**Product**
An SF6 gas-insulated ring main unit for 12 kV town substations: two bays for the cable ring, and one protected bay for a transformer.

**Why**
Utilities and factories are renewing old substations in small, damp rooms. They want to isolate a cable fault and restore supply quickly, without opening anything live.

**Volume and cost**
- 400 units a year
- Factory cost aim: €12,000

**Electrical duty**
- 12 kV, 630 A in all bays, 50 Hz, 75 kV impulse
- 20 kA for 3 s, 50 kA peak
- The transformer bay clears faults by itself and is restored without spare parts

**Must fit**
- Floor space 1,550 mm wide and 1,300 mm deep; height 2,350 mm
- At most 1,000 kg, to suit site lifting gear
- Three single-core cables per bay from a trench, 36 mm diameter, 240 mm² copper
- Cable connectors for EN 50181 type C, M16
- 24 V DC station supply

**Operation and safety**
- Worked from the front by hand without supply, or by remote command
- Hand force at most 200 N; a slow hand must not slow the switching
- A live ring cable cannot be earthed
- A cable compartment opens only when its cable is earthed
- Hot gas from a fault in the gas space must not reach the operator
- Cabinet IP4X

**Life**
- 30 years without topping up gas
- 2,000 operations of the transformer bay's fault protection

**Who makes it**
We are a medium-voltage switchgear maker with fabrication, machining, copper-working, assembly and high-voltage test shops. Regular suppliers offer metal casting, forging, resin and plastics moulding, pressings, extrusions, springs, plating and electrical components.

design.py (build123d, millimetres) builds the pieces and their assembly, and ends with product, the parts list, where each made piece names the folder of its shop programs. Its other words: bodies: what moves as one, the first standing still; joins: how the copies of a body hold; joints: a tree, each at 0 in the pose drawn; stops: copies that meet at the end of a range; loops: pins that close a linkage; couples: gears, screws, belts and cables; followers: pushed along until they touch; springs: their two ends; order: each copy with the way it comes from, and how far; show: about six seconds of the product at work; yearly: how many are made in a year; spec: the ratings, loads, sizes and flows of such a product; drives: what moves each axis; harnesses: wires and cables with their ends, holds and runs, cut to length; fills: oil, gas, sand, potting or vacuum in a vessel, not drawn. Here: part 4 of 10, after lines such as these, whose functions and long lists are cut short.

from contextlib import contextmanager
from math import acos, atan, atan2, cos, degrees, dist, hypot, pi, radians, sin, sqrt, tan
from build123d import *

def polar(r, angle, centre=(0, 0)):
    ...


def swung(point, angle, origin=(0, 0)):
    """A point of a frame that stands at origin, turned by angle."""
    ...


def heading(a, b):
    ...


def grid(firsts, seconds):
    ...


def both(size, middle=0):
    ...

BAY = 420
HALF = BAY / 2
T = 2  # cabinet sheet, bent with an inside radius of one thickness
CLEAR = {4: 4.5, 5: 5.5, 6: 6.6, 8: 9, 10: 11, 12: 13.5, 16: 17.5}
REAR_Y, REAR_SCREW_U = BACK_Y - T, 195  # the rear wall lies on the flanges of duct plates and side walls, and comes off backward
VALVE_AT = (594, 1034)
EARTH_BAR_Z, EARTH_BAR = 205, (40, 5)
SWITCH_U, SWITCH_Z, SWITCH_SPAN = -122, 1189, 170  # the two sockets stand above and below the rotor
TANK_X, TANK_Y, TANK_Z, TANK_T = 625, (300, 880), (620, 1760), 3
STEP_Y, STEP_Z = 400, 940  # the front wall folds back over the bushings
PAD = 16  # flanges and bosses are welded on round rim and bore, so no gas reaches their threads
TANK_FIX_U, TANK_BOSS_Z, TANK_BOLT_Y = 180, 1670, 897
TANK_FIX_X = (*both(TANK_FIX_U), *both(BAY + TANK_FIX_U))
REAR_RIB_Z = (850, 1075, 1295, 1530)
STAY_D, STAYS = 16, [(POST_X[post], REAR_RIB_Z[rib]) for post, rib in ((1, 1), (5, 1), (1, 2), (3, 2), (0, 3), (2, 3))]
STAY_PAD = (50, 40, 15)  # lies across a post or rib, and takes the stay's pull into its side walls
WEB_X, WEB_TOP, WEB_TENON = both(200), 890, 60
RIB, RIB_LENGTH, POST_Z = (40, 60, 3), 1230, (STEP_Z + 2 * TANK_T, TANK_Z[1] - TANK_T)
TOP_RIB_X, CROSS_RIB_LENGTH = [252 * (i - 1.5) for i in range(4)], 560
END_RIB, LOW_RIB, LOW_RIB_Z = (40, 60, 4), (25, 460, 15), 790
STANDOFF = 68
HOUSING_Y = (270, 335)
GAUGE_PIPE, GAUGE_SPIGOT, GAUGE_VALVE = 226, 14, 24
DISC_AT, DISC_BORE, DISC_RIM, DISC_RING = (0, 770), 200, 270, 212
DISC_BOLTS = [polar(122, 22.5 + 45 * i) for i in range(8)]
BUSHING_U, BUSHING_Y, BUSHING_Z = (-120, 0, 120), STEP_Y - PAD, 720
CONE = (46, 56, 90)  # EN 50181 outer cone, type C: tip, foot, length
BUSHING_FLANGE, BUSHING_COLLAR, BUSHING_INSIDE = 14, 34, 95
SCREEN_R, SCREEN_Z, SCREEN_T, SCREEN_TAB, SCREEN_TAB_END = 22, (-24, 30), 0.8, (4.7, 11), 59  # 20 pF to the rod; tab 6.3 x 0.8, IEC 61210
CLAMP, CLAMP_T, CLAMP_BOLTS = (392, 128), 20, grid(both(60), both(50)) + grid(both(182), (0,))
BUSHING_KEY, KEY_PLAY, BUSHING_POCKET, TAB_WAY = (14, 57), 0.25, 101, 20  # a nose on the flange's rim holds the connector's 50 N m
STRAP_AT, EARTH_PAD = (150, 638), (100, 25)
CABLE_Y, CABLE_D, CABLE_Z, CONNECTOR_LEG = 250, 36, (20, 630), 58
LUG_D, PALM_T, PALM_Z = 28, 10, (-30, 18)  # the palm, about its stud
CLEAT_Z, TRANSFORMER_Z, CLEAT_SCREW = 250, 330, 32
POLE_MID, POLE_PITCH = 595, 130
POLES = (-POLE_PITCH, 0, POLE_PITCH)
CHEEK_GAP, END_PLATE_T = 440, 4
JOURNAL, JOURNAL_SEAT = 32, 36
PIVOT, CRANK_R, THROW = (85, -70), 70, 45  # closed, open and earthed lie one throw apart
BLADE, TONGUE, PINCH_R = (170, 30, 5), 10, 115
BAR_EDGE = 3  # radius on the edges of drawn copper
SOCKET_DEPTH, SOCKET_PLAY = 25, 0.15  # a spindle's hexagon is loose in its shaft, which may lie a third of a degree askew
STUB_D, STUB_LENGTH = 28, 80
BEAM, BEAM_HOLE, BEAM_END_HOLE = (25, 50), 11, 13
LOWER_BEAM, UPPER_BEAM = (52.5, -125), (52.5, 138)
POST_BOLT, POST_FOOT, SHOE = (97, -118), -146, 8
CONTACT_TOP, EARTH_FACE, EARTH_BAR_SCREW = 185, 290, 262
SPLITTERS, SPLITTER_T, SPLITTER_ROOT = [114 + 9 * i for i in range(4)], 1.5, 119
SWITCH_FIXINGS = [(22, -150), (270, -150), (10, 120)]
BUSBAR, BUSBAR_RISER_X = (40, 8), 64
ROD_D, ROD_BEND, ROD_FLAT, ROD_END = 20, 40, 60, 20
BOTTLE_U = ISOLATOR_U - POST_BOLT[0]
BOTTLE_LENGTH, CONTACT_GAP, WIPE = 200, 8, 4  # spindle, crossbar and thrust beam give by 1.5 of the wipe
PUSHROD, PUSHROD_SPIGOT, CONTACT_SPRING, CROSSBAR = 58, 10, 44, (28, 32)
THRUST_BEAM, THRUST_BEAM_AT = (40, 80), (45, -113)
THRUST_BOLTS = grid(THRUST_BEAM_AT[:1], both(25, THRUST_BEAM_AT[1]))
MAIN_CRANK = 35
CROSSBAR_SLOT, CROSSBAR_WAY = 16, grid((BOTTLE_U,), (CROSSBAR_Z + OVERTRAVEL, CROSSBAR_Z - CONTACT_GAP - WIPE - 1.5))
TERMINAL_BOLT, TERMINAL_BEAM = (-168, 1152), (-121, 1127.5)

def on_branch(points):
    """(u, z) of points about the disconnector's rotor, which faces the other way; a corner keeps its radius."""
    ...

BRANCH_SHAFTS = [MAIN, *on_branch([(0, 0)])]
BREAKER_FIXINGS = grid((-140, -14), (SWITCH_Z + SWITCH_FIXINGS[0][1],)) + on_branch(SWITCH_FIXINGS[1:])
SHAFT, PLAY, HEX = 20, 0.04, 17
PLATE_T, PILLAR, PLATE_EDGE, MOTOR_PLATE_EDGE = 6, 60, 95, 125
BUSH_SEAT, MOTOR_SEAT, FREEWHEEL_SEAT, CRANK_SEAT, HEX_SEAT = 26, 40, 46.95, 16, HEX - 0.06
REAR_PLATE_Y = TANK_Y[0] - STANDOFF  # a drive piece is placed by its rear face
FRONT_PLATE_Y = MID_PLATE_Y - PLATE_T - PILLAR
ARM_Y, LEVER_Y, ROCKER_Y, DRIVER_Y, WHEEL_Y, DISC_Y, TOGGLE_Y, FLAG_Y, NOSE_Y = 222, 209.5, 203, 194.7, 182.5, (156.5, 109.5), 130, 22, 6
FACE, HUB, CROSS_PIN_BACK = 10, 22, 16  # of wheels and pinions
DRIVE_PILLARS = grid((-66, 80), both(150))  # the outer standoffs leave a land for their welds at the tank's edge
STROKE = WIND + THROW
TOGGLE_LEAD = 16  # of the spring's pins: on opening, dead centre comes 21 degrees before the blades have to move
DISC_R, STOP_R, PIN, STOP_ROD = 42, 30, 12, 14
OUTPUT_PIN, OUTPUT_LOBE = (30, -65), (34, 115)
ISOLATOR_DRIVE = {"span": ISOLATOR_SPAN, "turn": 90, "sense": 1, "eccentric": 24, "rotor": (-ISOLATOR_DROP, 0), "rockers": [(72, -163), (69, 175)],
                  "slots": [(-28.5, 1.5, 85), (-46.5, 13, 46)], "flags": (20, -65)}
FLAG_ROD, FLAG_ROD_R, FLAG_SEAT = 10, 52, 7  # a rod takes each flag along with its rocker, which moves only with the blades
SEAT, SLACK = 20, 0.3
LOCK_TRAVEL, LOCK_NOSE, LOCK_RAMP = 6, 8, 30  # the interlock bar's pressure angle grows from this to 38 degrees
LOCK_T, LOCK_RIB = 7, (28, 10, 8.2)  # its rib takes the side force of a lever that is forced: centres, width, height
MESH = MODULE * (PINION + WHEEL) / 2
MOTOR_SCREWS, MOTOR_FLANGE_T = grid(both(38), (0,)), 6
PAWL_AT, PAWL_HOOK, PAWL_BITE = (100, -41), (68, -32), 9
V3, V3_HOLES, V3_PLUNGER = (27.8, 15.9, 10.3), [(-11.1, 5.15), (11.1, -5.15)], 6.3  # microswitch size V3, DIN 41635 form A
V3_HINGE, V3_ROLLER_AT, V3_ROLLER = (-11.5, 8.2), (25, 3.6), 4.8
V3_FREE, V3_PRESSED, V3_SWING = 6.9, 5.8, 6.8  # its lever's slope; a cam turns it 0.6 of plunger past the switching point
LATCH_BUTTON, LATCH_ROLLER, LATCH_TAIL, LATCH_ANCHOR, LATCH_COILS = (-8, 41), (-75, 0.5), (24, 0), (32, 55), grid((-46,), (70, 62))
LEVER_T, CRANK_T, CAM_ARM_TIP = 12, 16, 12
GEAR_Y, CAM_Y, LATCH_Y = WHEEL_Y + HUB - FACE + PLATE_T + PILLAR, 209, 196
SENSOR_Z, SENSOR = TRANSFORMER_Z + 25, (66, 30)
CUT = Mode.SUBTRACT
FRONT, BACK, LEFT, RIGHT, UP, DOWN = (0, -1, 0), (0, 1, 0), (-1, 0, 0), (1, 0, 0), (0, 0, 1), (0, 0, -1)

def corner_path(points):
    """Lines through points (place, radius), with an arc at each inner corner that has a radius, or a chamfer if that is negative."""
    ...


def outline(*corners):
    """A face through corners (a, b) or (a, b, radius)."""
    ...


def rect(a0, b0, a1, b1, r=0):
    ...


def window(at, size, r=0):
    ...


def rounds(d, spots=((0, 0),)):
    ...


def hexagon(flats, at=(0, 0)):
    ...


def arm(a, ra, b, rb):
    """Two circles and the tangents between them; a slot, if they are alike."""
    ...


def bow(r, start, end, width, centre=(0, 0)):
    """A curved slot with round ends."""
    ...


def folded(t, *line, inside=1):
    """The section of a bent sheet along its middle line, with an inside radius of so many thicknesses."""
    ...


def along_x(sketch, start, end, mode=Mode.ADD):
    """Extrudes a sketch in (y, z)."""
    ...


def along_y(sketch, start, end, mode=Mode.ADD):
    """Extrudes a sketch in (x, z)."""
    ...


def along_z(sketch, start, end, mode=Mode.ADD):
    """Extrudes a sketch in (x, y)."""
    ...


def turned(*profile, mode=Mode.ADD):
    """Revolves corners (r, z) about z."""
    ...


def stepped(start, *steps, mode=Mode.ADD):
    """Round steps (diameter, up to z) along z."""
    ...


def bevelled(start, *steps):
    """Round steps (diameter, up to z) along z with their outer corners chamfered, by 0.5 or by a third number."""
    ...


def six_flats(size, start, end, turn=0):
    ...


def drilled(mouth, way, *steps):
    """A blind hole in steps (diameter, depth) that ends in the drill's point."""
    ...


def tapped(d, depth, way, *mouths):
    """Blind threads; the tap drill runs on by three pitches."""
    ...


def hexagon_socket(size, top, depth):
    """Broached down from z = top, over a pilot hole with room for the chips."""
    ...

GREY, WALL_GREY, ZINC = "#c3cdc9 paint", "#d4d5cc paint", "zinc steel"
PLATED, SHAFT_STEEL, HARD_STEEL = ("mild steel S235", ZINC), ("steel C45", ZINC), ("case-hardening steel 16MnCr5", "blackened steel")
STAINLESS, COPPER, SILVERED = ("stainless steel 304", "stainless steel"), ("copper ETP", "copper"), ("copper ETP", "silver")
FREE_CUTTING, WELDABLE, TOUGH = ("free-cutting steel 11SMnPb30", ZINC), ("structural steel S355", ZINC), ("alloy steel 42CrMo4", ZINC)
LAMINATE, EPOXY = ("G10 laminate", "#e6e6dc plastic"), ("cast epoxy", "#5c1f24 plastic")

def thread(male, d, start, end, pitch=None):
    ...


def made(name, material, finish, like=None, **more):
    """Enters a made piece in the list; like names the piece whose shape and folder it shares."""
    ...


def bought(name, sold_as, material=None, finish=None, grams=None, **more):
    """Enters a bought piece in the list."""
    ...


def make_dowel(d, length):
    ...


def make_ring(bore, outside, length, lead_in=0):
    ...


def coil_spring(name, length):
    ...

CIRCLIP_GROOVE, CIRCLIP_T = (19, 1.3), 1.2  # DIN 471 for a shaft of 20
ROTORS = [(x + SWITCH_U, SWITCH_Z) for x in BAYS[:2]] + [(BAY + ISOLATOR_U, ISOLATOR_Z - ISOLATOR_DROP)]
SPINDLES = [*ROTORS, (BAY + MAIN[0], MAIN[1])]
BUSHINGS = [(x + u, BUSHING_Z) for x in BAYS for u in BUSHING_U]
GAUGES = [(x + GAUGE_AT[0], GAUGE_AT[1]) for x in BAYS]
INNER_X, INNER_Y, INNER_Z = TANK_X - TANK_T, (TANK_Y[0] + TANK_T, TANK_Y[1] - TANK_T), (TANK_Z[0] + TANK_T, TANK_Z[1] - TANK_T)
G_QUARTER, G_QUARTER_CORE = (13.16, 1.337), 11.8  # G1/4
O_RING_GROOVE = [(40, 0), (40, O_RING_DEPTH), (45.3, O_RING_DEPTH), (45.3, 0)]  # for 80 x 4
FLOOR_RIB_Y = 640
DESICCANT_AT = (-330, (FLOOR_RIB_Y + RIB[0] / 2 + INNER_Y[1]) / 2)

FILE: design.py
@made("Tank front", *STAINLESS)
def make_tank_front():
    upper, lower, step = TANK_Y[0] + TANK_T / 2, STEP_Y + TANK_T / 2, STEP_Z + TANK_T / 2
    with BuildPart() as part:
        along_x(folded(TANK_T, (lower, INNER_Z[0]), (lower, step), (upper, step), (upper, INNER_Z[1])), -TANK_X, TANK_X)
        along_y(rounds(72, BUSHINGS) + rounds(60.2, SPINDLES) + rounds(GAUGE_SPIGOT + 0.2, GAUGES), *TANK_Y, CUT)
    return part.part


@made("Tank floor", *STAINLESS)
def make_tank_floor():  # its tongue reaches the rear wall and roofs the relief duct, so that no arc gas rises round the tank to the front
    edge, tongue, back = TANK_BOLT_Y + 15, HALF + 5, REAR_Y - 0.5
    half = [(TANK_X, STEP_Y), (TANK_X, edge), (tongue, edge), (tongue, back)]
    with BuildPart() as part:
        along_z(outline(*half, *[(-x, y) for x, y in half[::-1]]), 0, TANK_T)
        along_z(rounds(DISC_BORE, [DISC_AT]) + rounds(CLEAR[8], grid(TANK_FIX_X, (TANK_BOLT_Y,))), 0, TANK_T, CUT)
    return part.part


@made("Tank top", *STAINLESS)
def make_tank_top():
    with BuildPart() as part:
        along_z(rect(-TANK_X, TANK_Y[0], TANK_X, TANK_Y[1]), 0, TANK_T)
    return part.part

@made("Tank rear", *STAINLESS)
def make_tank_rear():  # the stays' pads and the webs end flush in it, and are welded tight from outside
    with BuildPart() as part:
        along_y(rect(-TANK_X, INNER_Z[0], TANK_X, INNER_Z[1]), 0, TANK_T)
        along_y([window(at, (STAY_PAD[1] + 0.2, STAY_PAD[0] + 0.2)) for at in STAYS], 0, TANK_T, CUT)
        along_y([window((x, REAR_RIB_Z[0]), (TANK_T + 0.2, WEB_TENON + 0.2)) for x in WEB_X], 0, TANK_T, CUT)
    return part.part


@made("Right tank end", *STAINLESS)
def make_right_tank_end():
    y, z = STEP_Y + TANK_T, STEP_Z + TANK_T
    with BuildPart() as part:
        along_x(outline((y, INNER_Z[0]), (INNER_Y[1], INNER_Z[0]), (INNER_Y[1], INNER_Z[1]), (INNER_Y[0], INNER_Z[1]), (INNER_Y[0], z, TANK_T), (y, z, 2 * TANK_T)), 0, TANK_T)
    return part.part


@made("Left tank end", *STAINLESS)
def make_left_tank_end():
    plain = make_right_tank_end()
    with BuildPart() as part:
        add(plain)
        along_x(rounds(40.2, [VALVE_AT]), 0, TANK_T, CUT)
    return part.part


def rib(length, section=RIB):
    wide, high, wall = section
    with BuildPart() as part:
        along_z(window((0, 0), section, 2 * wall), *both(length / 2))
        along_z(window((0, 0), (wide - 2 * wall, high - 2 * wall), wall), *both(length / 2), CUT)
    return part.part


@made("Tank rib", *STAINLESS)
def make_tank_rib():
    return rib(RIB_LENGTH)


@made("Tank post", *STAINLESS)
def make_tank_post():  # its foot stays open over the step, so that the tank can be pumped out
    return rib(POST_Z[1] - POST_Z[0])


@made("Top rib", *STAINLESS)
def make_top_rib():
    return rib(CROSS_RIB_LENGTH)


@made("End rib", *STAINLESS)
def make_end_rib():
    return rib(CROSS_RIB_LENGTH, END_RIB)


@made("Low end rib", *STAINLESS)
def make_low_end_rib():
    with BuildPart() as part:
        Box(*LOW_RIB)
    return part.part


@made("Tank stay", *STAINLESS)
def make_tank_stay():  # 27 kN and 134 MPa when the disc bursts; welded right through to its pads
    return make_dowel(STAY_D, TANK_Y[1] - INNER_Y[0] - RIB[1] - 2 * STAY_PAD[2])


@made("Stay pad", *STAINLESS)
def make_stay_pad():  # at 27 kN it bends with 136 MPa, and its two seams to the post or rib bear 113
    with BuildPart() as part:
        along_z(window((0, 0), STAY_PAD), 0, STAY_PAD[2])
    return part.part


@made("Tank web", *STAINLESS)
def make_tank_web():
    (front_y, back_y), floor = (STEP_Y + TANK_T, INNER_Y[1]), INNER_Z[0]
    with BuildPart() as part:
        along_x(rect(front_y, floor, back_y, WEB_TOP), *both(TANK_T / 2))
        along_x(window((back_y, REAR_RIB_Z[0]), (2 * TANK_T, WEB_TENON)), *both(TANK_T / 2))
        along_x([window((FLOOR_RIB_Y, floor), (RIB[0] + 0.4, 2 * RIB[1]))] + rounds(140, grid(both(120, FLOOR_RIB_Y), (740,))), *both(TANK_T), CUT)
    return part.part


@made("Lifting lug", *STAINLESS)
def make_lifting_lug():
    with BuildPart() as part:
        along_x(outline((-40, 0), (40, 0), (22, 55, 15), (-22, 55, 15)), -3, 3)
        along_x(rounds(25, [(0, 28)]), -3, 3, CUT)
    return part.part


LOWER_TIE_X = [x + a for x, _ in ROTORS[:2] for a, _ in SWITCH_FIXINGS[:2]] + [BAY + u for u, _ in BREAKER_FIXINGS[:2]]


def tie(screws, top, notches):
    """Ties the end walls together and carries the rear plates of the switches; it is cut away round the bolts of their beams."""
    with BuildPart() as part:
        along_y(rect(-INNER_X, -15, INNER_X, top), 0, 8)
        along_y(rounds(8, grid(screws, (0,))) + notches, 0, 8, CUT)
    return part.part


@made("Tank tie", *STAINLESS)
def make_tank_tie():
    a, b = END_PLATE_SCREWS[0]
    return tie(LOWER_TIE_X, 15, [arm((x + a, b - SWITCH_FIXINGS[0][1]), 10.5, (x + a, 40), 10.5) for x, _ in ROTORS[:2]])


@made("Upper tank tie", *STAINLESS)
def make_upper_tank_tie():
    (u, level), (thrust_u, thrust_z), (a, b) = BREAKER_FIXINGS[2], on_branch(THRUST_BOLTS)[0], END_PLATE_SCREWS[3]
    return tie([BAY + u], 40, rounds(26, [(BAY + thrust_u, thrust_z - level)]) + [arm((x + a, z + b - level), 10.5, (x + a, -40), 10.5) for x, z in ROTORS[:2]])


@made("Standoff", *STAINLESS, threads=[thread(False, 8, STANDOFF, STANDOFF - 20)])
def make_standoff():
    with BuildPart() as part:
        bevelled(0, (20, STANDOFF))
        tapped(8, 20, DOWN, (0, 0, STANDOFF))
    return part.part


def pad(face, bores, bolts, stock=0):
    with BuildPart() as part:
        along_z(face, 0, PAD + stock)
        along_z(bores + rounds(8, bolts), 0, PAD + stock, CUT)
    return part.part


@made("Tank boss", *STAINLESS)
def make_tank_boss():
    return pad(rounds(25), [], [(0, 0)])


@made("Earth pad", *STAINLESS)
def make_earth_pad():  # its long seam spreads an earth fault's current into the thin wall
    return pad(window((0, 0), EARTH_PAD), rounds(10), [])


@made("Bushing flange", *STAINLESS)
def make_bushing_flange(stock=0):
    return pad(window((0, 0), CLAMP, 10), rounds(72, grid(BUSHING_U, (0,))), CLAMP_BOLTS, stock)


@made("Relief flange", *STAINLESS)
def make_relief_flange(stock=0):
    return pad(rounds(DISC_RIM), rounds(DISC_BORE), DISC_BOLTS, stock)


@made("Seal housing", *STAINLESS)
def make_seal_housing():  # its waist is narrower than the spindle, which the gas can never push out
    out, inside, seat, rear = TANK_Y[0] - HOUSING_Y[0], TANK_Y[0] - HOUSING_Y[1], 41.98 / 2, 46.98 / 2  # N7 for bearings 6004 and 6005
    with BuildPart() as part:
        turned((rear, inside, -0.5), (30, inside, -1), (30, 0), (34, 0), (34, TANK_T), (30, TANK_T), (30, out, -1), (seat, out, -0.5),
               (seat, out - 12), (17.5, out - 12, -0.8), (17.5, out - 27), (11.5, out - 27), (11.5, inside + 12 + SLACK),
               (19, inside + 12 + SLACK), (20.5, inside + 12), (rear, inside + 12))
    return part.part


ROTOR_HALF = CHEEK_GAP / 2 + 8
SPINDLE_Y = (ARM_Y - LEVER_T, POLE_MID - ROTOR_HALF + SOCKET_DEPTH - 1)
SPINDLE_LENGTH, SPINDLE_HEXAGON, SPINDLE_COLLAR = SPINDLE_Y[1] - SPINDLE_Y[0], SOCKET_DEPTH - 1 + SLACK, SPINDLE_Y[1] - HOUSING_Y[1]
# Diameter, from and to of what is ground to k6: the rear bearing's seat, and the seal's track with the front bearing's seat
SPINDLE_SEATS = [(25.01, SPINDLE_COLLAR, SPINDLE_COLLAR + 12), (SHAFT + 0.01, SPINDLE_COLLAR + 12, SPINDLE_Y[1] - HOUSING_Y[0])]


# A spindle goes in from inside the tank, so its seal track passes through no bearing. Collar and circlip hold it both ways,
# and a screw in its end draws the arm on
@made("Spindle", "stainless steel 17-4PH", "stainless steel")
def make_spindle(stock=0):  # takes a drive through the tank wall
    groove, wide = CIRCLIP_GROOVE
    with BuildPart() as part:
        bevelled(0, (22, SPINDLE_COLLAR - 4, 3.5), (30, SPINDLE_COLLAR), *[(d + 2 * stock, end, edge) for (d, _, end), edge in zip(SPINDLE_SEATS, (0.5 + stock, 0))],
                 (groove, SPINDLE_SEATS[1][2] + wide), (SHAFT - PLAY, SPINDLE_LENGTH, 1))
        if not stock:
            six_flats(HEX, 0, SPINDLE_HEXAGON)
            six_flats(HEX, SPINDLE_LENGTH - LEVER_T, SPINDLE_LENGTH)
        tapped(8, 14, DOWN, (0, 0, SPINDLE_LENGTH))
    return part.part


@made("Gauge pipe", *STAINLESS, threads=[thread(False, G_QUARTER[0], GAUGE_PIPE, GAUGE_PIPE - 14, G_QUARTER[1])])
def make_gauge_pipe():
    with BuildPart() as part:
        bevelled(-TANK_T, (GAUGE_SPIGOT, 0), (20, GAUGE_PIPE, 0))
        Hole(5)
        drilled((0, 0, GAUGE_PIPE), DOWN, (G_QUARTER[0], 14), (G_QUARTER_CORE, 18))
    return part.part


@bought("Gauge valve", "self-sealing SF6 gauge coupling G1/4, opened by the gauge, ISO 1179-2 with its EPDM seal", "brass", "brass", 55,
        threads=[thread(True, G_QUARTER[0], 0, -11, G_QUARTER[1]), thread(False, G_QUARTER[0], GAUGE_VALVE, GAUGE_VALVE - 14, G_QUARTER[1])])
def make_gauge_valve():  # a gauge is changed without loss of gas
    with BuildPart() as part:
        along_z(hexagon(19), 0, GAUGE_VALVE)
        stepped(-11, (G_QUARTER[0], 0))
        stepped(-11, (6, GAUGE_VALVE - 14), (G_QUARTER[0], GAUGE_VALVE), mode=CUT)
    return part.part


GAUGE = "SF6 density gauge 63, 0 to 1 bar, back entry G1/4 ISO 1179-2 with its EPDM seal"


@bought("Gauge", GAUGE, "steel and brass", "black paint", 140, threads=[thread(True, G_QUARTER[0], 0, -11, G_QUARTER[1])])
def make_gauge():
    with BuildPart() as part:
        stepped(-11, (G_QUARTER[0], 12), (63, 44))
        along_z(hexagon(19), 0, 12)
        stepped(34, (46, 36), (54, 44), mode=CUT)
        stepped(-11, (3, 10), mode=CUT)
    return part.part


@bought("Gauge dial", GAUGE, "aluminium", "white paint", 3)
def make_gauge_dial():
    with BuildPart() as part:
        stepped(34, (46, 36))
        along_z([arm(polar(17, a), 0.5, polar(21, a), 0.5) for a in range(-45, 226, 27)] + rounds(3), 34, 36, CUT)
    return part.part


@bought("Gauge pointer", GAUGE, "aluminium", "black paint", 0.3)
def make_gauge_pointer():
    with BuildPart() as part:
        along_z(arm((0, 0), 3, polar(18, 117), 0.5), 36, 37.5)
        stepped(34, (3, 36))
    return part.part


@made("Valve boss", *STAINLESS, threads=[thread(False, G_QUARTER[0], 2, -12, G_QUARTER[1])])
def make_valve_boss():
    with BuildPart() as part:
        stepped(-16, (40, 0), (50, 2))
        stepped(-16, (G_QUARTER_CORE, -12), (G_QUARTER[0], 2), mode=CUT)
    return part.part


@bought("Filling valve", "SF6 self-sealing filling coupling DN8 with cap, G1/4 ISO 1179-2 with its EPDM seal", "brass", "brass", 120, threads=[thread(True, G_QUARTER[0], 0, -11, G_QUARTER[1])])
def make_filling_valve():
    with BuildPart() as part:
        stepped(-11, (G_QUARTER[0], 0), (22, 14), (30, 30))
        along_z(hexagon(27), 0, 9)
        stepped(-11, (8, 10), mode=CUT)
    return part.part


@bought("Bursting disc", f"bursting disc DN{DISC_BORE} in flanged holder, 2 bar", *STAINLESS, 1900)
def make_bursting_disc():
    bore, rim, groove = DISC_BORE / 2, DISC_RIM / 2 - 2, [(r + DISC_RING / 2 - O_RING_GROOVE[0][0], z) for r, z in O_RING_GROOVE]
    with BuildPart() as part:
        turned((0, 5), (bore, 5), (bore, 0), *groove, (rim, 0), (rim, 10), (bore, 10), (bore, 5.5), (0, 5.5))
        along_z(rounds(CLEAR[8], DISC_BOLTS), 0, 10, CUT)
    return part.part


@made("Desiccant cage", *STAINLESS)
def make_desiccant_cage():
    with BuildPart() as part:
        along_y(folded(T, (-85, 1), (-61, 1), (-61, 41), (61, 41), (61, 1), (85, 1)), -60, 60)
        along_z(rounds(20, grid((-35, 0, 35), (-35, 0, 35))), 40, 42, CUT)
    return part.part


@bought("Desiccant", "molecular sieve 500 g in a perforated stainless can", "stainless steel and zeolite", "stainless steel", 650)
def make_desiccant():
    with BuildPart() as part:
        along_y(rect(-60, 0, 60, 40, 12), *both(INNER_Y[1] - DESICCANT_AT[1]))
    return part.part


# ---------------------------------------------------------------- bushings and cable ends
CONE_TIP = BUSHING_COLLAR + CONE[2]
SCREEN_ROOT = 1.5
SCREEN_KNEE = (SCREEN_ROOT + SCREEN_T / 2, sqrt((SCREEN_R + SCREEN_T + SCREEN_ROOT) ** 2 - (SCREEN_ROOT + SCREEN_T / 2) ** 2))
SCREEN_ARC = (-255, heading((0, 0), SCREEN_KNEE))


@made("Bushing screen", "brass C260", "brass")
def make_bushing_screen():  # grades the field at the tank wall, and feeds the voltage indicator through its tab
    start, end = SCREEN_ARC
    rolled = [[polar(r, a) for a in (start, -90, end)] for r in (SCREEN_R, SCREEN_R + SCREEN_T)]
    bent = [[polar(r, a, SCREEN_KNEE) for a in (end + 180, 225, 180)] for r in (SCREEN_ROOT + SCREEN_T, SCREEN_ROOT)]
    with BuildPart() as part:
        for arcs, span in ((rolled, SCREEN_Z), (bent, SCREEN_TAB)):
            along_z(Face(Wire([*(Edge.make_three_point_arc(*arc) for arc in arcs), *(Edge.make_line(arcs[0][i], arcs[1][i]) for i in (0, 2))])), *span)
        along_z(rect(-SCREEN_T / 2, SCREEN_KNEE[1], SCREEN_T / 2, SCREEN_TAB_END), *SCREEN_TAB)
    return part.part


def bushing_key(play=0):
    half, reach = BUSHING_KEY[0] / 2 + play, BUSHING_KEY[1] + play
    return rect(-half, -reach, half, -40, half - 0.5)


@made("Bushing", *EPOXY)
def make_bushing():  # EN 50181 type C
    screen = make_bushing_screen()
    with BuildPart() as part:
        turned((12.5, 10 - BUSHING_INSIDE), (26, 10 - BUSHING_INSIDE, 5), (29, -25), (35, -20, 2), (35.5, 0),
               (50, 0), (50, BUSHING_FLANGE), (35, BUSHING_FLANGE), (35, BUSHING_COLLAR), (CONE[1] / 2, BUSHING_COLLAR), (CONE[0] / 2, CONE_TIP), (12.5, CONE_TIP))
        along_z(bushing_key(), 0, BUSHING_FLANGE)
        turned(*O_RING_GROOVE, mode=CUT)
        add(screen, mode=CUT)
    return part.part


@made("Bushing rod", *SILVERED, threads=[thread(False, 16, CONE_TIP, CONE_TIP - 32), thread(False, 10, -BUSHING_INSIDE, 22 - BUSHING_INSIDE)])
def make_bushing_rod():
    with BuildPart() as part:
        bevelled(-BUSHING_INSIDE, (25, CONE_TIP))
        tapped(16, 32, DOWN, (0, 0, CONE_TIP))
        tapped(10, 22, UP, (0, 0, -BUSHING_INSIDE))
    return part.part


@made("Bushing clamp", "aluminium 6061-T6", "aluminium")
def make_bushing_clamp():  # is bolted metal to metal on the tank's flange; its pockets hold the bushings down and against turning
    with BuildPart() as part:
        along_z(window((0, 0), CLAMP, 10), 0, CLAMP_T)
        along_z(rounds(72, grid(BUSHING_U, (0,))) + rounds(CLEAR[8], CLAMP_BOLTS), 0, CLAMP_T, CUT)
        for pocket in (*rounds(BUSHING_POCKET), bushing_key(KEY_PLAY), rect(-TAB_WAY / 2, 0, TAB_WAY / 2, CLAMP[1])):
            along_z([Pos(u, 0) * pocket for u in BUSHING_U], 0, BUSHING_FLANGE, CUT)
    return part.part


CONNECTOR = "screened T-connector 12 kV 630 A, interface C, for 240 mm2"


@bought("Cable connector", CONNECTOR, "rubber EPDM", "black rubber", 1700)
def make_cable_connector():
    leg = [(0, BUSHING_Y - CABLE_Y)]
    with BuildPart() as part:
        turned((0, BUSHING_COLLAR), (38, BUSHING_COLLAR), (40, 110), (40, 200), (36, 230), (0, 230))
        along_y(rounds(CONNECTOR_LEG, leg), 0, -190)
        along_y(rounds(46, leg), -190, -250)
        along_y(rounds(CABLE_D - 1, leg), PALM_Z[0], -250, CUT)  # stretches over the cable
        along_y(rect(-LUG_D / 2 - 0.5, CONE_TIP, LUG_D / 2 + 0.5, CONE_TIP + PALM_T + 0.5), PALM_Z[0], PALM_Z[1] + 1, CUT)
        turned((0, BUSHING_COLLAR), (CONE[1] / 2, BUSHING_COLLAR), (CONE[0] / 2, CONE_TIP), (15.5, CONE_TIP), (15.5, 165), (23, 165), (27, 230), (0, 230), mode=CUT)
    return part.part


@bought("Connector plug", "insulating plug with M16 stud for T-connector, interface C", "epoxy and brass", "black plastic", 450,
        threads=[thread(True, 16, CONE_TIP, CONE_TIP - 25)])
def make_connector_plug():  # its stud goes through the cable's lug, and its shoulder clamps that on the bushing's rod
    with BuildPart() as part:
        turned((0, CONE_TIP - 25), (8, CONE_TIP - 25), (8, CONE_TIP + PALM_T), (15, CONE_TIP + PALM_T), (15, 165), (23, 165), (27, 230), (0, 230))
        along_z(hexagon(24), 230, 242)
    return part.part


@bought("Cable end", "XLPE cable 12 kV 1 x 240 mm2 copper, end of 610 with crimped lug", "copper and XLPE", "black plastic", 2100)
def make_cable_end():
    low, high = (BUSHING_Z + z for z in PALM_Z)
    with BuildPart() as part:
        stepped(CABLE_Z[0], (CABLE_D, CABLE_Z[1]), (LUG_D, low))
        along_y(outline((-LUG_D / 2, low), (LUG_D / 2, low), (LUG_D / 2, high, 8), (-LUG_D / 2, high, 8)), 0, PALM_T)
        along_y(rounds(17, [(0, BUSHING_Z)]), 0, PALM_T, CUT)
    return part.part


@bought("Cable cleat", "one-piece cable cleat for 36, one M8", "PA6", "black plastic", 80)
def make_cable_cleat():
    with BuildPart() as part:
        along_z(outline((-23, 26), (44, 26), (44, -6), (22.5, -6), (22.5, -23, 16), (-23, -23, 22)), -20, 20)
        Hole(CABLE_D / 2)
        along_z(rect(0, 0, 44, 2), -20, 20, CUT)
        along_y(rounds(CLEAR[8], [(CLEAT_SCREW, 0)]), -6, 26, CUT)
    return part.part


@bought("Current transformer", "ring current transformer 800/1 A, 5P20, window 50", "cast resin and copper", "#5c1f24 plastic", 1900)
def make_current_transformer():
    with BuildPart() as part:
        turned((25, 25), (55, 25, 5), (55, 85, 5), (25, 85))
        along_y(rect(-44, -15, 44, 80, 4), 48, 58)
        along_y(rounds(CLEAR[8], grid(both(CLEAT_SCREW), (0,))), 48, 58, CUT)
    return part.part


@bought("Current sensor", "split-core clip-on current transformer 600/1 A for cable 36, screw terminals", "PA66 and steel", "black plastic", 240)
def make_current_sensor():  # the ring is metered in all three phases
    return make_ring(CABLE_D, *SENSOR)


# ---------------------------------------------------------------- three-position switch
def beam_ends(centre, turn=90):
    return [polar(side, turn, centre) for side in both(BEAM_END_HOLE)]


END_PLATE_SCREWS = [*beam_ends(LOWER_BEAM), *beam_ends(UPPER_BEAM), (EARTH_BAR_SCREW, PIVOT[1])]
BEAM_FACE = LOWER_BEAM[0] + BEAM[0] / 2
CHUTE_SCREW, CHUTE_X, CHUTE_FOOT = UPPER_BEAM[1] - BEAM_HOLE, (BEAM_FACE + 40, BEAM_FACE + 86), 110
END_PLATE_EDGE = [(300, -170, 10), (300, -105, 10), (277, -105, 10), (277, -45, 10), (245, -45, 10), (225, -105, 15), (75, -88, 20), (38, -50, 20), (38, 70, 20),
                  (80, 110, 10), (80, 175, 10), (15, 175, 15), (-38, 80, 15), (-38, -60, 15), (5, -170, 10)]


@made("Switch end plate", *PLATED)
def make_switch_end_plate():
    with BuildPart() as part:
        along_z(outline(*END_PLATE_EDGE), *both(END_PLATE_T / 2))
        along_z(rounds(JOURNAL_SEAT) + rounds(CLEAR[8], END_PLATE_SCREWS[:-1] + SWITCH_FIXINGS) + rounds(CLEAR[10], END_PLATE_SCREWS[-1:]), *both(END_PLATE_T), CUT)
    return part.part


@made("Insulating beam", *LAMINATE)
def make_insulating_beam():
    with BuildPart() as part:
        Box(*BEAM, CHEEK_GAP)
        along_x(rounds(CLEAR[8], grid(both(BEAM_HOLE), POLES)), *both(BEAM[0]), CUT)
        for end in (-1, 1):
            tapped(8, 18, (0, 0, -end), *[(*at, end * CHEEK_GAP / 2) for at in beam_ends((0, 0))])
    return part.part


ROTOR_SHOULDER, CRANK_HALF = CHEEK_GAP / 2 - 2.3, 14
STUB_KNURL = (ROTOR_HALF - STUB_LENGTH + 5, ROTOR_HALF - SOCKET_DEPTH - 10)


@made("Rotor stub", *SHAFT_STEEL)
def make_rotor_stub():  # its knurl spreads the 165 N m with which the blades are stopped into the resin
    with BuildPart() as part:
        bevelled(ROTOR_HALF - STUB_LENGTH, (STUB_D, ROTOR_HALF, 2))
        hexagon_socket(HEX + SOCKET_PLAY, ROTOR_HALF, SOCKET_DEPTH)
    return part.part


@made("Rotor", "cast epoxy", "#e6e6dc plastic")
def make_rotor(stock=0):  # rests on its spindle in front and in one bush behind, so that nothing binds; cast with stock on its journal
    stub, end = make_rotor_stub(), ROTOR_HALF + stock
    with BuildPart() as part:
        bevelled(-end, (JOURNAL - 0.1 + 2 * stock, -ROTOR_SHOULDER - stock), (40, POLES[-1] + CRANK_HALF), (48, ROTOR_SHOULDER))
        for pole, side in grid(POLES, (-1, 1)):
            along_z(arm((0, 0), 22, (0, CRANK_R), 12), pole + side * TONGUE / 2, pole + side * CRANK_HALF)
        along_z(rounds(8.1, [(0, CRANK_R)]), -end, end, CUT)
        add(stub, mode=CUT)
        along_z(rounds(STUB_D - 2), STUB_KNURL[0], end, CUT)
    return part.part


@made("Crank rod", *LAMINATE)
def make_crank_rod():  # one insulating pin for a rotor's three links
    return make_dowel(8, 2 * (POLE_PITCH + CRANK_HALF))


LINK_W, LINK_WALL, LINK_EYES = 17, 3, (21, 25)


@made("Link", "BMC", "#e6e6dc plastic")
def make_link():  # a curved I-section, drafted both ways from its middle
    span, r = hypot(*PIVOT), 140
    spread = 90 - degrees(acos(span / 2 / r))
    centre, eye, half = (span / 2, -r * cos(radians(spread))), degrees(21 / r), TONGUE / 2 - 0.4
    with BuildPart() as part:
        along_z(bow(r, 90 - spread, 90 + spread, LINK_W, centre), 0, half)
        along_z(rounds(LINK_EYES[0]) + rounds(LINK_EYES[1], [(span, 0)]), 0, half)
        along_z(bow(r, 90 - spread + eye, 90 + spread - 0.85 * eye, LINK_W - 2 * LINK_WALL, centre), LINK_WALL / 2, half, CUT)
        along_z(rounds(8.2) + rounds(12, [(span, 0)]), 0, half, CUT)
        draft(part.faces().filter_by(GeomType.CYLINDER), Plane.XY, 0.7)
        mirror(about=Plane.XY)
    return part.part


BLADE_OUTLINE = [(side * BLADE[1] / 2, end, r) for end, r, sides in ((-BLADE[1] / 2, 12, (-1, 1)), (BLADE[0], 8, (1, -1))) for side in sides]


@made("Blade", *SILVERED)
def make_blade():
    with BuildPart() as part:
        along_z(outline(*BLADE_OUTLINE), 0, BLADE[2])
        along_z(rounds(8, grid((0,), (0, CRANK_R, PINCH_R))), 0, BLADE[2], CUT)
    return part.part


PAIR = TONGUE + 2 * BLADE[2]
PINCH_SPRING, BLADE_PIN_HEAD = 16, (13, 5)
BLADE_PIN = (7.85, PAIR + PINCH_SPRING, 10)  # shank, its length, and the thread's


@made("Blade pin", "bolt steel 23MnB4", ZINC, threads=[thread(True, 6, -BLADE_PIN[1] - 1, -sum(BLADE_PIN[1:]))])
def make_blade_pin():  # its nut seats on the shoulder, which sets the spring's length
    shank, length, tip = BLADE_PIN
    with BuildPart() as part:
        stepped(-length - tip, (6, -length - 1), (5.35, -length), (shank, 0))
        along_z(hexagon(BLADE_PIN_HEAD[0]), 0, BLADE_PIN_HEAD[1])
    return part.part


@made("Pinch spring", "spring steel", "steel")
def make_pinch_spring():  # 118 N; a fault current draws the two blades together with more
    return coil_spring("Pinch spring", PINCH_SPRING)


@made("Link pin", "stainless steel 303", "stainless steel")
def make_link_pin():  # shut in between the blades; its collar keeps the open pair just under the tongue's thickness apart
    with BuildPart() as part:
        bevelled(-BLADE[2], (7.85, 0), (11.8, TONGUE - 0.4, 0.3), (7.85, TONGUE + BLADE[2] - 0.4))
    return part.part


POST_BAR, CONTACT_BAR, POST_TOP, CONTACT_FOOT, EARTH_BLOCK = (50, 30), (40, 30), PIVOT[1] - 25, CONTACT_TOP - 70, 27


@made("Pivot post", *SILVERED)
def make_pivot_post():  # takes a conductor or an interrupter's shoe on its side
    with BuildPart() as part:
        along_y(window((BEAM_FACE + POST_BAR[0] / 2, 0), POST_BAR, BAR_EDGE), POST_FOOT, POST_TOP)
        along_z(arm(PIVOT, 15, (PIVOT[0], PIVOT[1] - 35), 15), *both(TONGUE / 2))
        along_z(rounds(8, [PIVOT]) + rounds(10, [POST_BOLT]), *both(POST_BAR[1]), CUT)
        tapped(8, 18, RIGHT, *[(BEAM_FACE, b, 0) for b in both(BEAM_HOLE, LOWER_BEAM[1])])
    return part.part


def tongue_section(middle):
    """30 wide, with a lead-in for the blades at both edges."""
    return outline(*[(middle + a, z) for a, z in ((-15, -3.5), (-10, -5), (10, -5), (15, -3.5), (15, 3.5), (10, 5), (-10, 5), (-15, 3.5))])


@made("Fixed contact", *SILVERED)
def make_fixed_contact():
    with BuildPart() as part:
        along_y(window((PIVOT[0], 0), CONTACT_BAR, BAR_EDGE), CONTACT_FOOT, CONTACT_TOP)
        along_y(tongue_section(PIVOT[0]), PIVOT[1] + BLADE[0] - 30, CONTACT_FOOT)
        along_x(rounds(8, [(CHUTE_SCREW, 0)]), BEAM_FACE, CHUTE_X[0], CUT)
        tapped(8, 18, RIGHT, (BEAM_FACE, UPPER_BEAM[1] + BEAM_HOLE, 0))
        tapped(10, 19, FRONT, (PIVOT[0], CONTACT_TOP, 0))
    return part.part


@made("Earth contact", *SILVERED)
def make_earth_contact():
    with BuildPart() as part:
        along_x(window((PIVOT[1], 0), CONTACT_BAR, BAR_EDGE), EARTH_FACE - EARTH_BLOCK, EARTH_FACE)
        along_x(tongue_section(PIVOT[1]), PIVOT[0] + BLADE[0] - 30, EARTH_FACE - EARTH_BLOCK)
        tapped(10, 17, LEFT, (EARTH_FACE, PIVOT[1], 0))
    return part.part


@made("Switch earth bar", *COPPER)
def make_switch_earth_bar():  # its rear leg lies behind the end plate, where the tank's earth conductors are bolted to it
    wide, thick = BUSBAR
    ahead, behind, back = (CHEEK_GAP - thick) / 2, -(CHEEK_GAP + thick) / 2 - END_PLATE_T, EARTH_FACE + thick / 2
    with BuildPart() as part:
        along_y(folded(thick, (back - 52, behind), (back, behind), (back, ahead), (back - 52, ahead), inside=1.5), *both(wide / 2, PIVOT[1]))
        along_x(rounds(CLEAR[10], grid((PIVOT[1],), POLES)), EARTH_FACE, EARTH_FACE + thick, CUT)
        along_z(rounds(8, END_PLATE_SCREWS[-1:]), 0, CHEEK_GAP, CUT)
        along_z(rounds(CLEAR[10], END_PLATE_SCREWS[-1:]), 0, -CHEEK_GAP, CUT)
    return part.part


STAR_POINTS = [(x + side * EARTH_BAR_SCREW, z + PIVOT[1]) for (x, z), side in zip(ROTORS, (1, 1, -1))]
STAR_Y, INNER_PAD_Y = POLE_MID + CHEEK_GAP / 2 + END_PLATE_T + BUSBAR[1], STEP_Y + TANK_T + PAD


@made("Earth riser", *COPPER)
def make_earth_riser():  # from the star points of the disconnector and the middle switch, over the floor rib and under the bushings, to the earth pad
    (wide, thick), (_, (x, low), (top_x, top)) = EARTH_BAR, STAR_POINTS
    foot, back, under, over, knee = INNER_PAD_Y + thick / 2, STAR_Y + thick / 2, 657.5, 690, low + 100
    with BuildPart() as part:
        along_x(folded(thick, (foot, INNER_Z[0] + 1), (foot, under), (540, under), (600, over), (back, over), (back, knee)), *both(wide / 2, x))
        along_y(outline(*[(u + side * wide / 2, z) for side in (1, -1) for u, z in ((x, knee), (top_x, top - 100), (top_x, top + wide / 2))[::side]]), STAR_Y, STAR_Y + thick)
        along_y(rounds(CLEAR[10], [(x, STRAP_AT[1]), *STAR_POINTS[1:]]), INNER_PAD_Y, STAR_Y + thick, CUT)
        tie_bolts = [swung(SWITCH_FIXINGS[1], 0, ROTORS[1]), swung(BREAKER_FIXINGS[2], 0, (BAY, 0))]
        along_y(rounds(CLEAR[8], tie_bolts), STAR_Y, STAR_Y + thick, CUT)  # room for their tips
    return part.part


@made("Earth link", *COPPER)
def make_earth_link():  # from the left switch's star point onto the riser
    (wide, thick), ((left, z), (right, _), _) = EARTH_BAR, STAR_POINTS
    near, far = STAR_Y + thick / 2, STAR_Y + 1.5 * thick
    with BuildPart() as part:
        along_z(folded(thick, (left - wide / 2, near), (right - 110, near), (right - 60, far), (right + wide / 2, far)), *both(wide / 2, z))
        along_y(rounds(CLEAR[10], STAR_POINTS[:2]), STAR_Y, STAR_Y + 2 * thick, CUT)
    return part.part


@made("Chute holder", "BMC", "#e6e0c8 plastic")
def make_chute_holder():  # its lip under the fixed contact keeps it from turning
    shoulder, top = SPLITTER_ROOT + 4, CHUTE_SCREW + 10.5
    half = [(CHUTE_FOOT, 21), (shoulder, 21, 3), (shoulder, 10.5, 2), (top, 10.5, 9)]
    with BuildPart() as part:
        along_x(outline(*half, *[(b, -z, *r) for b, z, *r in half[::-1]]), *CHUTE_X)
        draft(part.faces().sort_by(Axis.X)[1:-1], Plane.YZ.offset(CHUTE_X[0]), 1)
        along_x(rect(CHUTE_FOOT + 1, -12, CONTACT_FOOT - 0.2, 12, 1), CHUTE_X[0] - 2.5, CHUTE_X[0])
        along_z([outline((a - 0.2, CHUTE_FOOT), (a + SPLITTER_T + 0.2, CHUTE_FOOT), (a + SPLITTER_T, SPLITTER_ROOT), (a, SPLITTER_ROOT)) for a in SPLITTERS], -21, 21, CUT)
        extrude(Plane.YZ.offset(CHUTE_X[0]) * rounds(CLEAR[8], [(CHUTE_SCREW, 0)])[0], CHUTE_X[1] - CHUTE_X[0], taper=-0.6, mode=CUT)
    return part.part


SPLITTER_LEG = [(SPLITTER_ROOT, 20, 1), (80, 20, 3), (80, 13, 3), (104, 13, 4)]
SPLITTER_OUTLINE = SPLITTER_LEG + [(b, -z, r) for b, z, r in SPLITTER_LEG[::-1]]


@made("Splitter plate", "steel DC01", "nickel")
def make_splitter_plate():
    with BuildPart() as part:
        along_x(outline(*SPLITTER_OUTLINE), 0, SPLITTER_T)
    return part.part


BUSBAR_BOLTS = [(x + PIVOT[0], z + CONTACT_TOP) for x, z in ROTORS[:2]] + [(ROTORS[2][0] - PIVOT[0], ROTORS[2][1] + CONTACT_TOP)]


BUSBAR_BEND = 20
BUSBAR_LINE = [Vector(x, 0, z + BUSBAR[1] / 2) for x, z in ((BUSBAR_BOLTS[0][0] - 20, BUSBAR_BOLTS[0][1]), (BUSBAR_RISER_X, BUSBAR_BOLTS[0][1]),
                                                            (BUSBAR_RISER_X, BUSBAR_BOLTS[2][1]), (BUSBAR_BOLTS[2][0] + 20, BUSBAR_BOLTS[2][1]))]


@made("Busbar", *COPPER)
def make_busbar():
    start, *corners, end = BUSBAR_LINE
    edges, last = corner_path([(start, 0), *[(corner, BUSBAR_BEND) for corner in corners], (end, 0)])
    with BuildPart() as part:
        sweep(Pos(start) * (Plane.YZ * window((0, 0), BUSBAR, BAR_EDGE)), Wire([*edges, Edge.make_line(last, end)]))
        along_z(rounds(CLEAR[10], [(x, 0) for x, _ in BUSBAR_BOLTS]), start.Z - BUSBAR[1], end.Z + BUSBAR[1], CUT)
    return part.part


ROD_THIN = 0.4 * ROD_D


def conductor_line(phase, breaker):
    """The corners of a conductor's middle line in its bay, from its upper end to the bushing."""
    u, z, face, knee = (*TERMINAL_BOLT, 20, 955) if breaker else (SWITCH_U + POST_BOLT[0], SWITCH_Z + POST_BOLT[1], 15, 965)
    top, foot = (u, POLE_MID + POLES[phase] + face + ROD_THIN / 2), (BUSHING_U[phase], BUSHING_Y + BUSHING_INSIDE + ROD_THIN / 2)
    return [Vector(*top, z + ROD_END), Vector(*top, knee), Vector(*foot, 825), Vector(*foot, BUSHING_Z - ROD_END)]


def conductor(phase, breaker):
    """Round copper with two bends, flattened and drilled at both ends."""
    top, knee, ankle, foot = conductor_line(phase, breaker)
    taper = ROD_FLAT + 1.2 * ROD_D
    start, end = top - Vector(0, 0, taper), foot + Vector(0, 0, taper)
    edges, last = corner_path([(start, 0), (knee, ROD_BEND), (ankle, ROD_BEND), (end, 0)])
    with BuildPart() as part:
        sweep(Pos(start) * rounds(ROD_D)[0], Wire([*edges, Edge.make_line(last, end)]))
        for tip, way in ((top, -1), (foot, 1)):
            flat = window((tip.X, tip.Y), (1.96 * ROD_D, ROD_THIN))
            quarters = [Edge.make_three_point_arc(*[polar(ROD_D / 2, a + turn, (tip.X, tip.Y)) for turn in (0, 45, 90)]) for a in (135, 225, 315, 45)]
            along_z(flat, tip.Z, tip.Z + way * ROD_FLAT)
            loft([Pos(0, 0, tip.Z + way * ROD_FLAT) * flat, Pos(0, 0, tip.Z + way * taper) * Face(Wire(quarters))], ruled=True)
            along_y(rounds(CLEAR[10], [(tip.X, tip.Z + way * ROD_END)]), *both(ROD_THIN, tip.Y), CUT)
    return part.part


@made("Switch conductor L1", *COPPER)
def make_switch_conductor_l1():
    return conductor(0, False)


@made("Switch conductor L2", *COPPER)
def make_switch_conductor_l2():
    return conductor(1, False)


@made("Switch conductor L3", *COPPER)
def make_switch_conductor_l3():
    return conductor(2, False)


@made("Breaker conductor L1", *COPPER)
def make_breaker_conductor_l1():
    return conductor(0, True)


@made("Breaker conductor L2", *COPPER)
def make_breaker_conductor_l2():
    return conductor(1, True)


@made("Breaker conductor L3", *COPPER)
def make_breaker_conductor_l3():
    return conductor(2, True)


# ---------------------------------------------------------------- vacuum breaker
INTERRUPTER = "vacuum interrupter 12 kV 630 A 20 kA"


@bought("Interrupter bottle", INTERRUPTER, "ceramic and stainless", "white", 1352, threads=[thread(False, 10, 0, 25)])
def make_interrupter_bottle():
    with BuildPart() as part:
        stepped(0, (40.8, 8), (68, 165))
        stepped(0, (10, 25), mode=CUT)
        stepped(125, (22.2, 165), mode=CUT)
    return part.part


@bought("Interrupter stem", INTERRUPTER, "silver-plated copper", "silver", 236, threads=[thread(False, 10, BOTTLE_LENGTH, BOTTLE_LENGTH - 25)])
def make_interrupter_stem():
    with BuildPart() as part:
        stepped(125, (22, BOTTLE_LENGTH))
        stepped(BOTTLE_LENGTH - 25, (10, BOTTLE_LENGTH), mode=CUT)
    return part.part


SHOE_BOLT = POST_BOLT[1] - POST_FOOT + SHOE + 1
SHOE_SECTION = [(-20, 0), (15 + SHOE, 0), (15 + SHOE, SHOE_BOLT + 16), (15, SHOE_BOLT + 16), (15, SHOE), (-20, SHOE)]
TERMINAL_BAR, TERMINAL_BORE, BAND_GROOVE = (40, 24), 22.5, (23.4, 20)


@made("Interrupter shoe", *SILVERED)
def make_interrupter_shoe():
    with BuildPart() as part:
        along_x(outline(*SHOE_SECTION), -15, 15)
        turned((0, 0), (5.5, 0), (5.5, SHOE - 5.7), (11.2, SHOE), (0, SHOE), mode=CUT)
        along_y(rounds(CLEAR[10], [(0, SHOE_BOLT)]), 15, 15 + SHOE, CUT)
    return part.part


@bought("Interrupter screw", "ISO10642 M10x25")
def make_interrupter_screw():
    with BuildPart() as part:
        turned((0, -25), (5, -25), (5, -6.2), (11.2, 0), (0, 0))
        along_z(hexagon(6), -4, 0, CUT)
    return part.part


@bought("Contact band", "louvred contact band for pin 22, 800 A", "beryllium copper", "silver", 6, flexible=True)
def make_contact_band():  # a sprung strip, rolled up into its groove
    outside, wide = BAND_GROOVE
    with BuildPart() as part:
        revolve(Plane.XZ * rect(11, 0, outside / 2, wide), Axis.Z, 330)
    return part.part


@made("Sliding terminal", *SILVERED)
def make_sliding_terminal():
    bolt_x, beam_x, (wide, high) = TERMINAL_BOLT[0] - BOTTLE_U, TERMINAL_BEAM[0] - BOTTLE_U, TERMINAL_BAR
    with BuildPart() as part:
        along_z(rect(bolt_x - 22, -wide / 2, wide / 2, wide / 2, 8), *both(high / 2))
        fillet(part.edges().filter_by(Plane.XY), 2)
        along_z(rounds(TERMINAL_BORE) + rounds(8, grid(both(BEAM_HOLE, beam_x), (0,))), *both(high / 2), CUT)
        along_z(rounds(BAND_GROOVE[0]), *both(BAND_GROOVE[1] / 2), CUT)
        tapped(10, 19, FRONT, (bolt_x, wide / 2, 0))
    return part.part


@made("Pushrod", *LAMINATE)
def make_pushrod():  # its spigot centres the contact spring
    with BuildPart() as part:
        bevelled(-PUSHROD_SPIGOT, (19.5, 0), (40, 8), (28, 16), (40, 22), (28, 30), (40, 36), (28, PUSHROD))
        tapped(10, 19, UP, (0, 0, -PUSHROD_SPIGOT))
        tapped(10, 23, DOWN, (0, 0, PUSHROD))
    return part.part


@made("Contact spring", "spring steel", "steel")
def make_contact_spring():  # 1130 N as the contacts meet, 1600 N closed
    return coil_spring("Contact spring", CONTACT_SPRING)


CROSSBAR_HALF, CROSSBAR_END, FORK_IN = CHEEK_GAP / 2 - 15.5, CHEEK_GAP / 2 + END_PLATE_T, CHEEK_GAP / 2 - 14.5


@made("Crossbar", *SHAFT_STEEL)
def make_crossbar():
    with BuildPart() as part:
        Box(*CROSSBAR, 2 * CROSSBAR_HALF)
        bevelled(-CROSSBAR_END, (15.9, CROSSBAR_END))
        along_y(rounds(12.1, grid((0,), POLES)), *both(CROSSBAR[1]), CUT)
    return part.part


@made("Breaker shaft", *WELDABLE)
def make_breaker_shaft():
    with BuildPart() as part:
        bevelled(-ROTOR_HALF, (JOURNAL - 0.06, -FORK_IN), (35, FORK_IN), (JOURNAL - 0.06, ROTOR_HALF))
        hexagon_socket(HEX + SOCKET_PLAY, ROTOR_HALF, SOCKET_DEPTH)
    return part.part

@made("Breaker fork", *WELDABLE)
def make_breaker_fork():
    with BuildPart() as part:
        along_z(outline((-28, -29, 25), (46, -20, 4), (46, 20, 4), (-28, 29, 25)), -6, 6)
        along_z(rounds(JOURNAL) + [arm((MAIN_CRANK - 2, 0), 8, (60, 0), 8)], -6, 6, CUT)
    return part.part


@made("Thrust beam", *LAMINATE)
def make_thrust_beam():  # carries the disconnector's posts, which the interrupters push up with 4800 N
    with BuildPart() as part:
        along_z(window(THRUST_BEAM_AT, THRUST_BEAM), *both(CHEEK_GAP / 2))
        along_x(rounds(CLEAR[8], grid(both(BEAM_HOLE, LOWER_BEAM[1]), POLES)), 0, BEAM_FACE, CUT)
        for end in (-1, 1):
            tapped(10, 24, (0, 0, -end), *[(*at, end * CHEEK_GAP / 2) for at in THRUST_BOLTS])
    return part.part


@made("Breaker end plate", *PLATED)
def make_breaker_end_plate():  # one frame for breaker and disconnector, in which the contact force closes on itself
    edge = on_branch(END_PLATE_EDGE)
    right, top, _ = edge[-1]
    with BuildPart() as part:
        along_z(outline(*edge, (right, 962, 12), (-156, 962, 12), (-156, 1148, 12), (BOTTLE_U, 1148, 20), (BOTTLE_U, top, 20)), *both(END_PLATE_T / 2))
        along_z(rounds(JOURNAL_SEAT, BRANCH_SHAFTS) + rounds(CLEAR[10], on_branch(THRUST_BOLTS + END_PLATE_SCREWS[-1:]))
                + rounds(CLEAR[8], BREAKER_FIXINGS + beam_ends(TERMINAL_BEAM, 0) + on_branch(END_PLATE_SCREWS[2:-1])), *both(END_PLATE_T), CUT)
        along_z(arm(CROSSBAR_WAY[0], CROSSBAR_SLOT / 2, CROSSBAR_WAY[1], CROSSBAR_SLOT / 2), *both(END_PLATE_T), CUT)
    return part.part


# ---------------------------------------------------------------- spring drives of the switches and the disconnector
# Each drive has its sockets on its y axis. The switching shaft is the upper one, the earthing shaft the lower.
def sockets(span):
    return [(0, span / 2), (0, -span / 2)]


def stop_rods(span):
    return sockets(span + 2 * STOP_R)


def eccentric_pins(drive):
    return [polar(drive["eccentric"], side * 90 - drive["sense"] * (STROKE / 2 + side * TOGGLE_LEAD), at) for at, side in zip(sockets(drive["span"]), (-1, 1))]


def output_pin(drive):
    return polar(OUTPUT_PIN[0], OUTPUT_PIN[1] - drive["turn"], drive["rotor"])


def rocker_pins(drive):
    return [polar(*pin, at) for pin, at in zip(drive["rockers"], sockets(drive["span"]))]


SWITCH_MOTOR = (MESH, SWITCH_SPAN / 2)
LOCK_PIN = (0, -LOCK_TRAVEL / 2)
LOCK_ANCHOR = polar(dist(LATCH_TAIL, LATCH_ANCHOR), -55, LOCK_PIN)
PAWL_ANCHOR = polar(dist(LATCH_TAIL, LATCH_ANCHOR), -90, PAWL_HOOK)
PAWL_Y = FRONT_PLATE_Y - PLATE_T - (GEAR_Y - FACE - REAR_PLATE_Y)  # on the same stud and spacer as the breaker's idler


def flag_rods(drive):
    return [polar(FLAG_ROD_R, angle, at) for angle, at in zip(drive["flags"], sockets(drive["span"]))]


def motor_flange(at=(0, 0), turn=0, play=0):
    first, second = (arm(at, 28 + play, swung(ear, turn, at), 9 + play) for ear in MOTOR_SCREWS)
    return (first + second).faces()[0]


def motor_seat(at, turn=0):
    """The motor's pinion passes through it, and both screws go in from the front."""
    return rounds(MOTOR_SEAT, [at]) + rounds(6, [swung(ear, turn, at) for ear in MOTOR_SCREWS])


def switch_seat(cam, radius, angle, over=False):
    """The place on a plate of a microswitch whose roller a cam of this radius presses. Turned over, it takes a cam that comes clockwise."""
    roller = swung(V3_ROLLER_AT, V3_FREE - V3_PRESSED, V3_HINGE)
    return Pos(*cam, V3[2] / 2) * Rot(0, 0, angle + 90) * Rot(0, 180 * over, 0) * Pos(-roller[0], -roller[1] - radius - V3_ROLLER / 2, -V3[2] / 2)


def switch_screws(*seats):
    return [tuple((seat * Pos(*hole)).position)[:2] for seat in seats for hole in V3_HOLES]


# The output arm's lobe presses one switch while the blades are closed, and another while they are earthed
SWITCH_SIGNALS = {"closed": switch_seat((0, 0), *OUTPUT_LOBE), "earthed": switch_seat((0, 0), OUTPUT_LOBE[0], OUTPUT_LOBE[1] - 2 * THROW, True)}
ISOLATOR_SIGNALS = {"closed": switch_seat(ISOLATOR_DRIVE["rotor"], OUTPUT_LOBE[0], OUTPUT_LOBE[1] - ISOLATOR_DRIVE["turn"], True)}


def drive_plate(right, cuts):
    with BuildPart() as part:
        along_z(rect(-84, -165, right, 165, 8), 0, PLATE_T)
        along_z(rounds(CLEAR[8], DRIVE_PILLARS) + cuts, 0, PLATE_T, CUT)
    return part.part


def lock_rib(travel=0, play=0):
    """The rib of an interlock bar, or the slot that it runs in."""
    reach, half = (LOCK_RIB[0] + travel) / 2, (LOCK_RIB[1] + play) / 2
    return arm((0, -reach), half, (0, reach), half)
